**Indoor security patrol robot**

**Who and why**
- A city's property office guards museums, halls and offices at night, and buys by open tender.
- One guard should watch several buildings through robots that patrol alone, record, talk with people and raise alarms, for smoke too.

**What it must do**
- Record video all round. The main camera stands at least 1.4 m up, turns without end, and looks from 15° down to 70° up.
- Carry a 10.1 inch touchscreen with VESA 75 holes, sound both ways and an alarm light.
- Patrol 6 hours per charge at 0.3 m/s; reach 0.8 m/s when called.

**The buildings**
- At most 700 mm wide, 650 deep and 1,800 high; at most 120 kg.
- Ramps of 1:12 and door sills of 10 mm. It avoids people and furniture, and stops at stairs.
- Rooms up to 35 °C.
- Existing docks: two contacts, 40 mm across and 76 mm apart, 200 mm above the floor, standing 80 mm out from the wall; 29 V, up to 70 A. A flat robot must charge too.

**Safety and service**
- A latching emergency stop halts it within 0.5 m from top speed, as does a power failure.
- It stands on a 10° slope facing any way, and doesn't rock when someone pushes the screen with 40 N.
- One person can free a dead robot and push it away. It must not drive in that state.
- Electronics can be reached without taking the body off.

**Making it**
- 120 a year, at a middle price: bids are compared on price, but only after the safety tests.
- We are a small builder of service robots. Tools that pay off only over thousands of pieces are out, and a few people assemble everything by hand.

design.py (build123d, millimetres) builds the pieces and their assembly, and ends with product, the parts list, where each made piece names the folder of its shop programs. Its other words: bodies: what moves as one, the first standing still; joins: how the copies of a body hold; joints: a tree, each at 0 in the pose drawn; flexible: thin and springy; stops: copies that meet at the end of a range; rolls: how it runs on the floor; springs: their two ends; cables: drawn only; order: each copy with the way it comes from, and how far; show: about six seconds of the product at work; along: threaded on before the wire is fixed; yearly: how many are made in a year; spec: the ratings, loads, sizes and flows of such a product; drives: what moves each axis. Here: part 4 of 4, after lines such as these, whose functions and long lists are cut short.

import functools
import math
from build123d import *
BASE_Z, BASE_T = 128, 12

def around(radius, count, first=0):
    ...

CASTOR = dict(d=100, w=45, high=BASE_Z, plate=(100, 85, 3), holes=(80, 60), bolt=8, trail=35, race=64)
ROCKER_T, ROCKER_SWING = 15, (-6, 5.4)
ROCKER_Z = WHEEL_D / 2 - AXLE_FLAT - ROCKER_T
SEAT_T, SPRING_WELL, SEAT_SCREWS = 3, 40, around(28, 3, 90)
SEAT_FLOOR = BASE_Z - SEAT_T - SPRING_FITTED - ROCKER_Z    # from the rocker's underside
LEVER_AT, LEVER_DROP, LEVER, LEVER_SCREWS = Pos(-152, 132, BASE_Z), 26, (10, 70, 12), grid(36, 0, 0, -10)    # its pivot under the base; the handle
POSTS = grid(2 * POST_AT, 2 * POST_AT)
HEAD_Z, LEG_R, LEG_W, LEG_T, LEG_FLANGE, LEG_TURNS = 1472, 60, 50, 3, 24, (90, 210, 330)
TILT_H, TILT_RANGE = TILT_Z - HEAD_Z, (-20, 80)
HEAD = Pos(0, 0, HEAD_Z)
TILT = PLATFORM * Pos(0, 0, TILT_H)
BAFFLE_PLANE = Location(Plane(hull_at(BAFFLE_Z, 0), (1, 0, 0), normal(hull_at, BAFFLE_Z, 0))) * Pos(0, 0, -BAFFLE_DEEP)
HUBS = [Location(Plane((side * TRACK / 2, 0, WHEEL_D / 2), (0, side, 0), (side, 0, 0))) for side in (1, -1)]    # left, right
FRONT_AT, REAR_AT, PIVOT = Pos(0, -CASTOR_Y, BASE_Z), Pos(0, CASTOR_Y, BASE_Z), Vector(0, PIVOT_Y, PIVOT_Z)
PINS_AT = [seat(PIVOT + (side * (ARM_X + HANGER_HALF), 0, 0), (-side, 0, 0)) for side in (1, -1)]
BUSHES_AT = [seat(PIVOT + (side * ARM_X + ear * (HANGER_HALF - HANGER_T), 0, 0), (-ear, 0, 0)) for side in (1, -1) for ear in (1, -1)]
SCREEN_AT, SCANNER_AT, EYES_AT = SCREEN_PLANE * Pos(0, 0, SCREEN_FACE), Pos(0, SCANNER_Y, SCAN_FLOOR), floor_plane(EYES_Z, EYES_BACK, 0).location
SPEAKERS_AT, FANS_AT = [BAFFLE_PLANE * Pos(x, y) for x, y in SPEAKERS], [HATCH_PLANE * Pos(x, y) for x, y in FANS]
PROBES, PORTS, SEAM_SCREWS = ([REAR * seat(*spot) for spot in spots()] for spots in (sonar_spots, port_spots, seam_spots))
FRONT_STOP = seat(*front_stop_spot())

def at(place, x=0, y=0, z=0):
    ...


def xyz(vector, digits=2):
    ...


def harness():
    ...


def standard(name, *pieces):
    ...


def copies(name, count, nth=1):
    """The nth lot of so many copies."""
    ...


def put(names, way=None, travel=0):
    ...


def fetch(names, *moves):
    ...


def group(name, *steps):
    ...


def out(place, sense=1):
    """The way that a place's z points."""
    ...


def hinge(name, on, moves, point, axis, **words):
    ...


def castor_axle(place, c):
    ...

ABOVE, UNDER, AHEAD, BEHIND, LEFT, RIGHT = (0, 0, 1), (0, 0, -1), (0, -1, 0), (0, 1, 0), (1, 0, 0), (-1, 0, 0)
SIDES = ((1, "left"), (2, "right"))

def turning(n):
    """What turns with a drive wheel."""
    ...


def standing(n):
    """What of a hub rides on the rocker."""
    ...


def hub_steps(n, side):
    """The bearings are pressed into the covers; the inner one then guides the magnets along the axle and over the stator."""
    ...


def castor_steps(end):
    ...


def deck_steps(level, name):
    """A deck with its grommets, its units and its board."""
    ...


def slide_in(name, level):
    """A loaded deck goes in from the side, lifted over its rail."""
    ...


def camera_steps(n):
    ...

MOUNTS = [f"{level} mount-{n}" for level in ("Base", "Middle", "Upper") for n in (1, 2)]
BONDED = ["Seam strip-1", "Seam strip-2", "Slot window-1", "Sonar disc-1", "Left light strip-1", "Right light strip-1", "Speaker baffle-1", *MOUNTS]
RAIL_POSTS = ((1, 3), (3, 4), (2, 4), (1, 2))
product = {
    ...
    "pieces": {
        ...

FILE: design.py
        **standard("ISO7380 M4x10", "Hatch screw"),
        **standard("ISO7380 M5x12", "Seam screw"),
        **standard("TAPPING 2.2x6.5", "Gimbal motor screw"),
        **standard("TAPPING 2.9x9.5", "Sonar screw", "Speaker screw"),
        **standard("TAPPING 2.9x13", "Shroud screw", "Collar screw"),
        **standard("TAPPING 4.8x13", "Fan screw"),
        **standard("TAPPING 4.8x22", "Mount screw")},
    "bodies": {
        "frame": ["Base plate-1"],
        **{f"{side} wheel": turning(n) for n, side in SIDES},
        "front fork": ["Front castor fork-1"], "front roller": ["Front castor wheel-1"],
        "rocker": ["Rocker-1", *standing(1), *standing(2), *copies("Rocker pin", 2), *copies("Pin clip", 2), "Spring seat-1", *copies("Seat screw", 3)],
        "rear fork": ["Rear castor fork-1"], "rear roller": ["Rear castor wheel-1"], "release lever": ["Release lever-1"],
        "platform": ["Pan rotor-1", "Slip rotor-1", "Drive sleeve-1", "Pan table-1", "Tilt bearing outer ring-1", "Camera shroud-1", "Collar-1", "Gimbal motor-1",
                     *copies("Table screw", 4), *copies("Gimbal motor screw", 2), *copies("Shroud screw", 2), *copies("Collar screw", 3)],
        "camera": ["Camera drum-1", "Drum insert-1", "Tilt rotor-1", "Set screw-1", "Tilt pin-1", "Tilt stop pin-1", "Tilt bearing inner ring-1", "Zoom camera-1", *copies("Zoom camera screw", 2)],
        **{f"{side} fan": [f"Fan rotor-{n}"] for n, side in SIDES}},
    # The tyres are stretched onto their rims (press), and the knurled inserts are melted in (press)
    "joins": [
        *[[f"{a}-{n}", f"{b}-{n}", how] for n in (1, 2) for a, b, how in (
            ("Axle key", "Hub axle", "press"), ("Stator carrier", "Hub axle", "press"), ("Hub stator", "Stator carrier", "glue"), ("Hub magnets", "Hub rim", "glue"),
            ("Tyre", "Hub rim", "press"), ("Encoder ring", "Outer cover", "glue"), ("Shaft seal", "Inner cover", "press"),
            ("Lead bush", "Stator carrier", "press"), ("Lead sleeve", "Hub axle", "press"), ("Wire seal", "Hub axle", "press"),
            ("Inboard bearing outer ring", "Inner cover", "press"), ("Outboard bearing outer ring", "Outer cover", "press"))],
        *[[bush, f"Rocker hanger-{n}", "press"] for n in (1, 2) for bush in copies("Rocker bush", 2, n)],
        *[[f"Pin clip-{n}", f"Rocker pin-{n}", "snap"] for n in (1, 2)],
        *[[dowel, "Rocker-1", "press"] for dowel in copies("Axle dowel", 4)],
        ["Droop pad-1", "Spring post-1", "press"], ["Battery pad-1", "Battery bar-1", "glue"], ["Battery plug-1", "Battery-1", "press"],
        *[[f"Stud cap-{n}", f"Contact nut-{n + 2}", "press"] for n in (1, 2)],
        *[[f"Post-{n}", f"Post foot-{n}", "weld"] for n in range(1, 5)],
        *[[f"Rail-{k + 1}", f"Post-{post}", "weld"] for k in range(12) for post in RAIL_POSTS[k % 4]],
        *[[grommet, f"{deck} deck-1", "snap"] for n, deck in enumerate(("Power", "Computer", "Upper"), 1) for grommet in copies("Grommet", 2, n)],
        ["Screen gasket-1", "Screen-1", "glue"], ["Crown seal-1", "Dome-1", "glue"], ["Head bush-1", "Head plate-1", "press"],
        ["Drive sleeve-1", "Slip rotor-1", "press"], ["Drive sleeve-1", "Pan rotor-1", "press"], ["Tilt stop pin-1", "Camera drum-1", "glue"],
        ["Tilt bearing outer ring-1", "Pan table-1", "glue"], ["Drum insert-1", "Camera drum-1", "press"], ["Tilt pin-1", "Camera drum-1", "glue"],
        ["Tilt pin-1", "Tilt bearing inner ring-1", "press"],
        *[[piece, "Front shell-1", "glue"] for piece in BONDED],
        ["LED tape-1", "Left light strip-1", "glue"], ["LED tape-2", "Right light strip-1", "glue"], ["Microphone-1", "Speaker baffle-1", "glue"],
        *[[f"Mount insert-{k + 1}", MOUNTS[k ^ 1], "press"] for k in range(6)],
        *[[piece, "Rear shell-1", "glue"] for piece in ("Hatch frame-1", *copies("Port glass", 3), *copies("Sonar probe", 4))]],
    "joints": [
        # The rocker droops over a hollow, or while a castor stands on a sill
        hinge("suspension", "frame", "rocker", PIVOT, LEFT, range=list(ROCKER_SWING)),
        *[hinge(f"{side} wheel", "rocker", f"{side} wheel", at(HUBS[n - 1]), LEFT) for n, side in SIDES],
        hinge("front swivel", "frame", "front fork", at(FRONT_AT), ABOVE),
        hinge("front roller", "front fork", "front roller", castor_axle(FRONT_AT, CASTOR), LEFT),
        hinge("rear swivel", "frame", "rear fork", at(REAR_AT), ABOVE),
        hinge("rear roller", "rear fork", "rear roller", castor_axle(REAR_AT, CASTOR), LEFT),
        hinge("brake release", "frame", "release lever", at(LEVER_AT, z=-LEVER_DROP), RIGHT, range=[0, 90], holds_by=["Release lever-1", "Release base-1"]),
        hinge("pan", "frame", "platform", at(HEAD), ABOVE),
        hinge("tilt", "platform", "camera", at(TILT), LEFT, range=list(TILT_RANGE)),
        *[hinge(f"{side} fan", "frame", f"{side} fan", at(FANS_AT[n - 1]), BEHIND) for n, side in SIDES]],
    "drives": [
        *[{"joint": f"{side} wheel", "by": [f"Hub stator-{n}", f"Hub magnets-{n}"], "rated": 8, "peak": 18, "speed": 573, "brake": True} for n, side in SIDES],
        {"joint": "pan", "by": ["Pan motor-1", "Pan rotor-1"], "rated": 0.15, "peak": 0.3, "speed": 90},
        {"joint": "tilt", "by": ["Gimbal motor-1", "Tilt rotor-1"], "rated": 0.03, "peak": 0.06, "speed": 60}],
    "springs": [{"copy": "Rocker spring-1", "from": ["rocker", [0, 0, ROCKER_Z + SEAT_FLOOR]], "to": ["frame", [0, 0, BASE_Z - SEAT_T]]}],
    "stops": [{"joint": "suspension", "at": ROCKER_SWING[0], "between": ["Spring seat-1", "Droop pad-1"]}, {"joint": "suspension", "at": ROCKER_SWING[1], "between": ["Rocker-1", "Bump pad-1"]},
              *[{"joint": "tilt", "at": end, "between": ["Tilt stop pin-1", "Pan table-1"]} for end in TILT_RANGE]],
    "rolls": {"along": list(AHEAD), "wheels": [["left wheel", "Tyre-1"], ["right wheel", "Tyre-2"], ["front roller", "Front castor wheel-1"], ["rear roller", "Rear castor wheel-1"]]},
    # Rails. Battery 25.6 V, fused inside with 125 A: plug, fuse block (100 A) and minus bar, 16 mm2.
    #   Dock 29 V 70 A: contacts, charge contactor, ideal diode, fuse block, 16 mm2; the diode keeps the contacts dead off the dock. The dock itself feeds
    #   the contactor's coil and the power board's controller, by a lead that is fused at its lug, so a flat or switched-off robot charges.
    #   Drive 25.6 V, 60 A fuse: drive contactor, wheel driver, 6 mm2; the power board charges the driver through a resistor before the contactor closes.
    #   Control 25.6 V, 5 A fuse: power board, woken by the key switch and held by its controller until the computer has shut down.
    #   12 V 20 A from the converter (15 A fuse, shed by the controller when the pack runs low): computer, sensor board. 5 V: each board's regulator and the computer's USB.
    # Hub motors and their encoders: wheel driver, three phases and one signal lead each through the axle; the driver hangs on the computer's CAN bus.
    # Stop buttons, rear and front: two break contacts each, in series, to the safety relay. Its contacts take away the driver's torque and the supply of both brakes and the drive contactor,
    #   while the computer stays on; it resets only on the controller's pulse, and only if the contactor's mirror contact shows that it has opened.
    # Brake release lever: its two break contacts lie in series with the stop buttons' at the safety relay, so the robot can't drive while its brakes are freed by hand.
    # Brakes, drive and charge contactor: outputs of the power board. Four floor sensors and the pack: its RS485 bus; at a drop or a low obstacle it stops the drives itself.
    # Pan and tilt motors with their encoders: head driver, the tilt motor through the slip ring; it takes 12 V and RS485 from the sensor board.
    # Light strips, beacon and both fans: outputs of the sensor board. Five sonars and the air sensor: its RS485 bus. Both boards report to the computer by RS485.
    # Zoom camera (through the slip ring), four fixed cameras and the router: PoE ports of the switch. Scanner, depth camera, inertial sensor, disk, screen and amplifier: computer.
    # Speakers and microphone: amplifier. Both brakes' release levers: Bowden cables to the lever under the rear hem.
    # Signal leads and supplies with one plug are sheathed cables of several cores. Plugs and cable ties are left undrawn
    "cables": harness(),
    "order": [
        put("Base plate-1"), put([*copies("Bump pad", 2), "Spring guide-1"], UNDER, 15), put("Rocker spring-1", UNDER, 15),
        *[group(f"{side} hanger", put(f"Rocker hanger-{n}"), *[put(f"Rocker bush-{k}", out(BUSHES_AT[k - 1]), 9) for k in (2 * n - 1, 2 * n)]) for n, side in SIDES],
        put(["@left hanger", "@right hanger"], UNDER, 20), put(copies("Hanger screw", 4), UNDER, 20), *hub_steps(*SIDES[0]), *hub_steps(*SIDES[1]),
        group("rocker", put("Rocker-1"), put(copies("Axle dowel", 4), ABOVE, 20), put(["@left hub", "@right hub"], ABOVE, 120), put(copies("Axle washer", 8), UNDER, 10),
              put(copies("Axle screw", 8), UNDER, 45), put("Spring seat-1", UNDER, 15), put(copies("Seat screw", 3), UNDER, 25)),
        put("@rocker", UNDER, 135), *[step for n, pin in enumerate(PINS_AT, 1) for step in (put(f"Rocker pin-{n}", out(pin, -1), 55), put(f"Pin clip-{n}", xyz(at(pin, -1) - at(pin)), 16))],
        group("post", put("Spring post-1"), put("Stop washer-1", ABOVE, 100), put("Droop pad-1", ABOVE, 100)), put("@post", UNDER, 110),
        *castor_steps("Front"), *castor_steps("Rear"), put([*copies("Floor sensor", 4), "Release base-1", "Release lever-1"], UNDER, 20),
        put([*copies("Floor sensor screw", 8), *copies("Release screw", 2)], UNDER, 15),
        put("Battery tray-1", ABOVE, 30), put(copies("Battery runner", 2), ABOVE, 35), put(copies("Tray screw", 6), ABOVE, 20),

        group("tower", put(copies("Post foot", 4)), put(copies("Post", 4), ABOVE, 20),
              *[put([f"Rail-{4 * level + k}" for level in range(3)], way, 40) for k, way in enumerate((AHEAD, LEFT, BEHIND, RIGHT), 1)]),
        put("@tower", ABOVE, 260), *[fetch(copies("Foot screw", 2, n), (0, 0, 25), (0, y, 0)) for n, (_, y) in enumerate(POSTS, 1)],
        put(copies("Battery rod", 2), ABOVE, 20), fetch(["Battery-1"], (0, 0, 2), (0, 400, 0)),
        group("bar", put("Battery bar-1"), put("Battery pad-1", UNDER, 10)), put("@bar", ABOVE, 25), put(copies("Battery nut", 2), ABOVE, 15),
        group("contacts", put("Dock block-1"), put(copies("Contact dowel", 2), BEHIND, 15), put(copies("Charging contact", 2), BEHIND, 50), put(copies("Contact washer", 2), AHEAD, 30),
              put(copies("Contact nut", 2), AHEAD, 30)),
        group("dock", put("Dock bracket-1"), put("@contacts", BEHIND, 30), put(copies("Dock block screw", 2), AHEAD, 15), put(copies("Cable lug", 2), AHEAD, 30),
              put(copies("Contact nut", 2, 2), AHEAD, 20), put(copies("Stud cap", 2), AHEAD, 20)),
        put("@dock", BEHIND, 70), put(copies("Dock bracket screw", 2), ABOVE, 15),
        group("scanner", put("Scanner bracket-1"), put("Scanner liner-1", ABOVE, 20), put("Scanner-1", AHEAD, 80), put(copies("Scanner screw", 4), UNDER, 15)),
        put("@scanner", AHEAD, 100), put(copies("Scanner bracket screw", 2), UNDER, 25),
        group("power deck", *deck_steps(0, "Power deck")), *slide_in("power deck", 0),
        group("disk", put("Disk-1"), put(copies("Disk damper", 4), UNDER, 10)),
        group("computer deck", *deck_steps(1, "Computer deck"), put("@disk", ABOVE, 20), put(copies("Disk screw", 4), UNDER, 10)),
        *slide_in("computer deck", 1),
        group("front cameras", put("Depth bracket-1"), put("Depth camera-1", AHEAD, 15), put(copies("Depth camera screw", 2), BEHIND, 12), *camera_steps(4)),
        put("@front cameras", ABOVE, 30), fetch(copies("Depth bracket screw", 2), (0, 0, 85), (0, -150, 0)),
        group("upper deck", *deck_steps(2, "Upper deck")), put("@upper deck", ABOVE, 20), put(copies("Deck screw", 4, 3), ABOVE, 15),
        *[step for n in (1, 2, 3) for step in (group(f"camera {n}", put(f"Camera bracket-{n}"), *camera_steps(n)), put(f"@camera {n}", ABOVE, 20))],
        put(copies("Camera bracket screw", 6), ABOVE, 12),
        group("screen", put("Screen-1"), put("Screen gasket-1", out(SCREEN_AT), 10), put("Screen bracket-1", out(SCREEN_AT, -1), 20), put(copies("Screen screw", 4), out(SCREEN_AT, -1), 12)),
        put("@screen", ABOVE, 20), put(copies("Screen bracket screw", 2), ABOVE, 12), put(copies("Mast leg", 3), ABOVE, 20), put(copies("Mast foot screw", 6), ABOVE, 12),
        group("drum", put("Camera drum-1"), put("Drum insert-1", AHEAD, 45), put("Zoom camera-1", AHEAD, 80), put(copies("Zoom camera screw", 2), UNDER, 10)),
        group("idler", put(["Tilt bearing outer ring-1", "Tilt bearing inner ring-1"]), put("Tilt pin-1", LEFT, 20)),    # pressed on the bench, with the anvil under the inner ring
        group("platform", put(["Pan motor-1", "Pan rotor-1"]), put("Pan table-1", ABOVE, 15), put(copies("Table screw", 4), ABOVE, 12),
              put("@drum", ABOVE, 60), put("@idler", LEFT, 20), put("Tilt stop pin-1", LEFT, 20),
              put(["Gimbal motor-1", "Tilt rotor-1"], RIGHT, 20), put(copies("Gimbal motor screw", 2), RIGHT, 10), put("Set screw-1", AHEAD, 45),
              put("Camera shroud-1", ABOVE, 100), put(copies("Shroud screw", 2), UNDER, 15), put("Collar-1", ABOVE, 110), put(copies("Collar screw", 3), UNDER, 15)),
        group("slip ring", put(["Slip ring-1", "Slip rotor-1"]), put("Drive sleeve-1", ABOVE, 10)),
        group("head", put("Head plate-1"), put("Head bush-1", ABOVE, 10), put("@platform", ABOVE, 15), put(copies("Pan motor screw", 4), UNDER, 15), put("@slip ring", UNDER, 20), put(copies("Slip ring screw", 3), UNDER, 12),
              put("Dome gasket-1", ABOVE, 130), put("Dome-1", ABOVE, 130), put("Dome ring-1", ABOVE, 130), put(copies("Dome screw", 6), UNDER, 20), put("Crown seal-1", ABOVE, 95)),
        put("@head", ABOVE, 20), *[fetch(copies("Mast head screw", 2, n), (0, 0, -15), (*xyz(spot), 0)) for n, spot in enumerate(around(80, 3, LEG_TURNS[0]), 1)],
        group("sonar", put("Sonar disc-1"), put("Sonar pair-1", BEHIND, 20), put(copies("Sonar screw", 2), BEHIND, 12)),
        group("speakers", put("Speaker baffle-1"), put([*copies("Speaker", 2), "Microphone-1"], out(BAFFLE_PLANE, -1), 15), put(copies("Speaker screw", 8), out(BAFFLE_PLANE, -1), 12)),
        *[group(f"mount {k + 1}", put(MOUNTS[k ^ 1]), put(f"Mount insert-{k + 1}", out(SEAM_SCREWS[k]), 12)) for k in range(6)],
        group("front", put("Front shell-1"), put(["@sonar", "@speakers", "Slot window-1", "Left light strip-1", "Right light strip-1"], BEHIND, 300),
              put(copies("LED tape", 2), BEHIND, 250), put("Stop button-2", out(FRONT_STOP), 20), put("Contact block-3", out(FRONT_STOP, -1), 20), put(copies("Seam strip", 2), BEHIND, 15), *[fetch([f"@mount {k + 1}"], (15 * (-1) ** k, 0, 0), (0, 45, 0)) for k in range(6)]),
        put("@front", AHEAD, 300), put(copies("Mount screw", 12), UNDER, 25), put("Battery plug-1", ABOVE, 25),
        group("rear", put("Rear shell-1"), put("Hatch frame-1", AHEAD, 240), *[put(f"Port glass-{n}", out(port), 10) for n, port in enumerate(PORTS, 1)],
              *[put(f"Sonar probe-{n}", out(probe), 25) for n, probe in enumerate(PROBES, 1)], put("Beacon-1", BEHIND, 50), put(copies("Beacon screw", 2), AHEAD, 15)),
        put("@rear", BEHIND, 260), *[put(f"Seam {part}-{n}", out(screw), 15) for n, screw in enumerate(SEAM_SCREWS, 1) for part in ("washer", "screw")],
        group("hatch", put("Hatch-1"), *[put([f"Fan frame-{n}", f"Fan rotor-{n}"], AHEAD, 15) for n in (1, 2)], put(copies("Fan screw", 8), BEHIND, 15),
              put(["Stop button-1", "Key switch-1"], BEHIND, 20), put([*copies("Contact block", 2), "Air sensor-1"], AHEAD, 20), put(copies("Air sensor screw", 2), BEHIND, 12)),
        put("@hatch", BEHIND, 90), put(copies("Hatch screw", 8), BEHIND, 15)],
    "show": [{"move": {"roll": 500, "pan": 180}, "seconds": 2}, {"move": {"pan": 130, "tilt": TILT_RANGE[0]}, "seconds": 0.8}, {"move": {"pan": 230, "tilt": 45}, "seconds": 1.3},
             {"light": True, "seconds": 0.5}, {"move": {"roll": 1000, "pan": 360, "tilt": 0}, "seconds": 1.6}],
    "spec": {"size": [600, 550, 1600], "grams": 104000, "volts": 25.6, "watts": 220, "run_hours": 6, "mates": [["Screen bracket-1", "VESA 75"]]}}
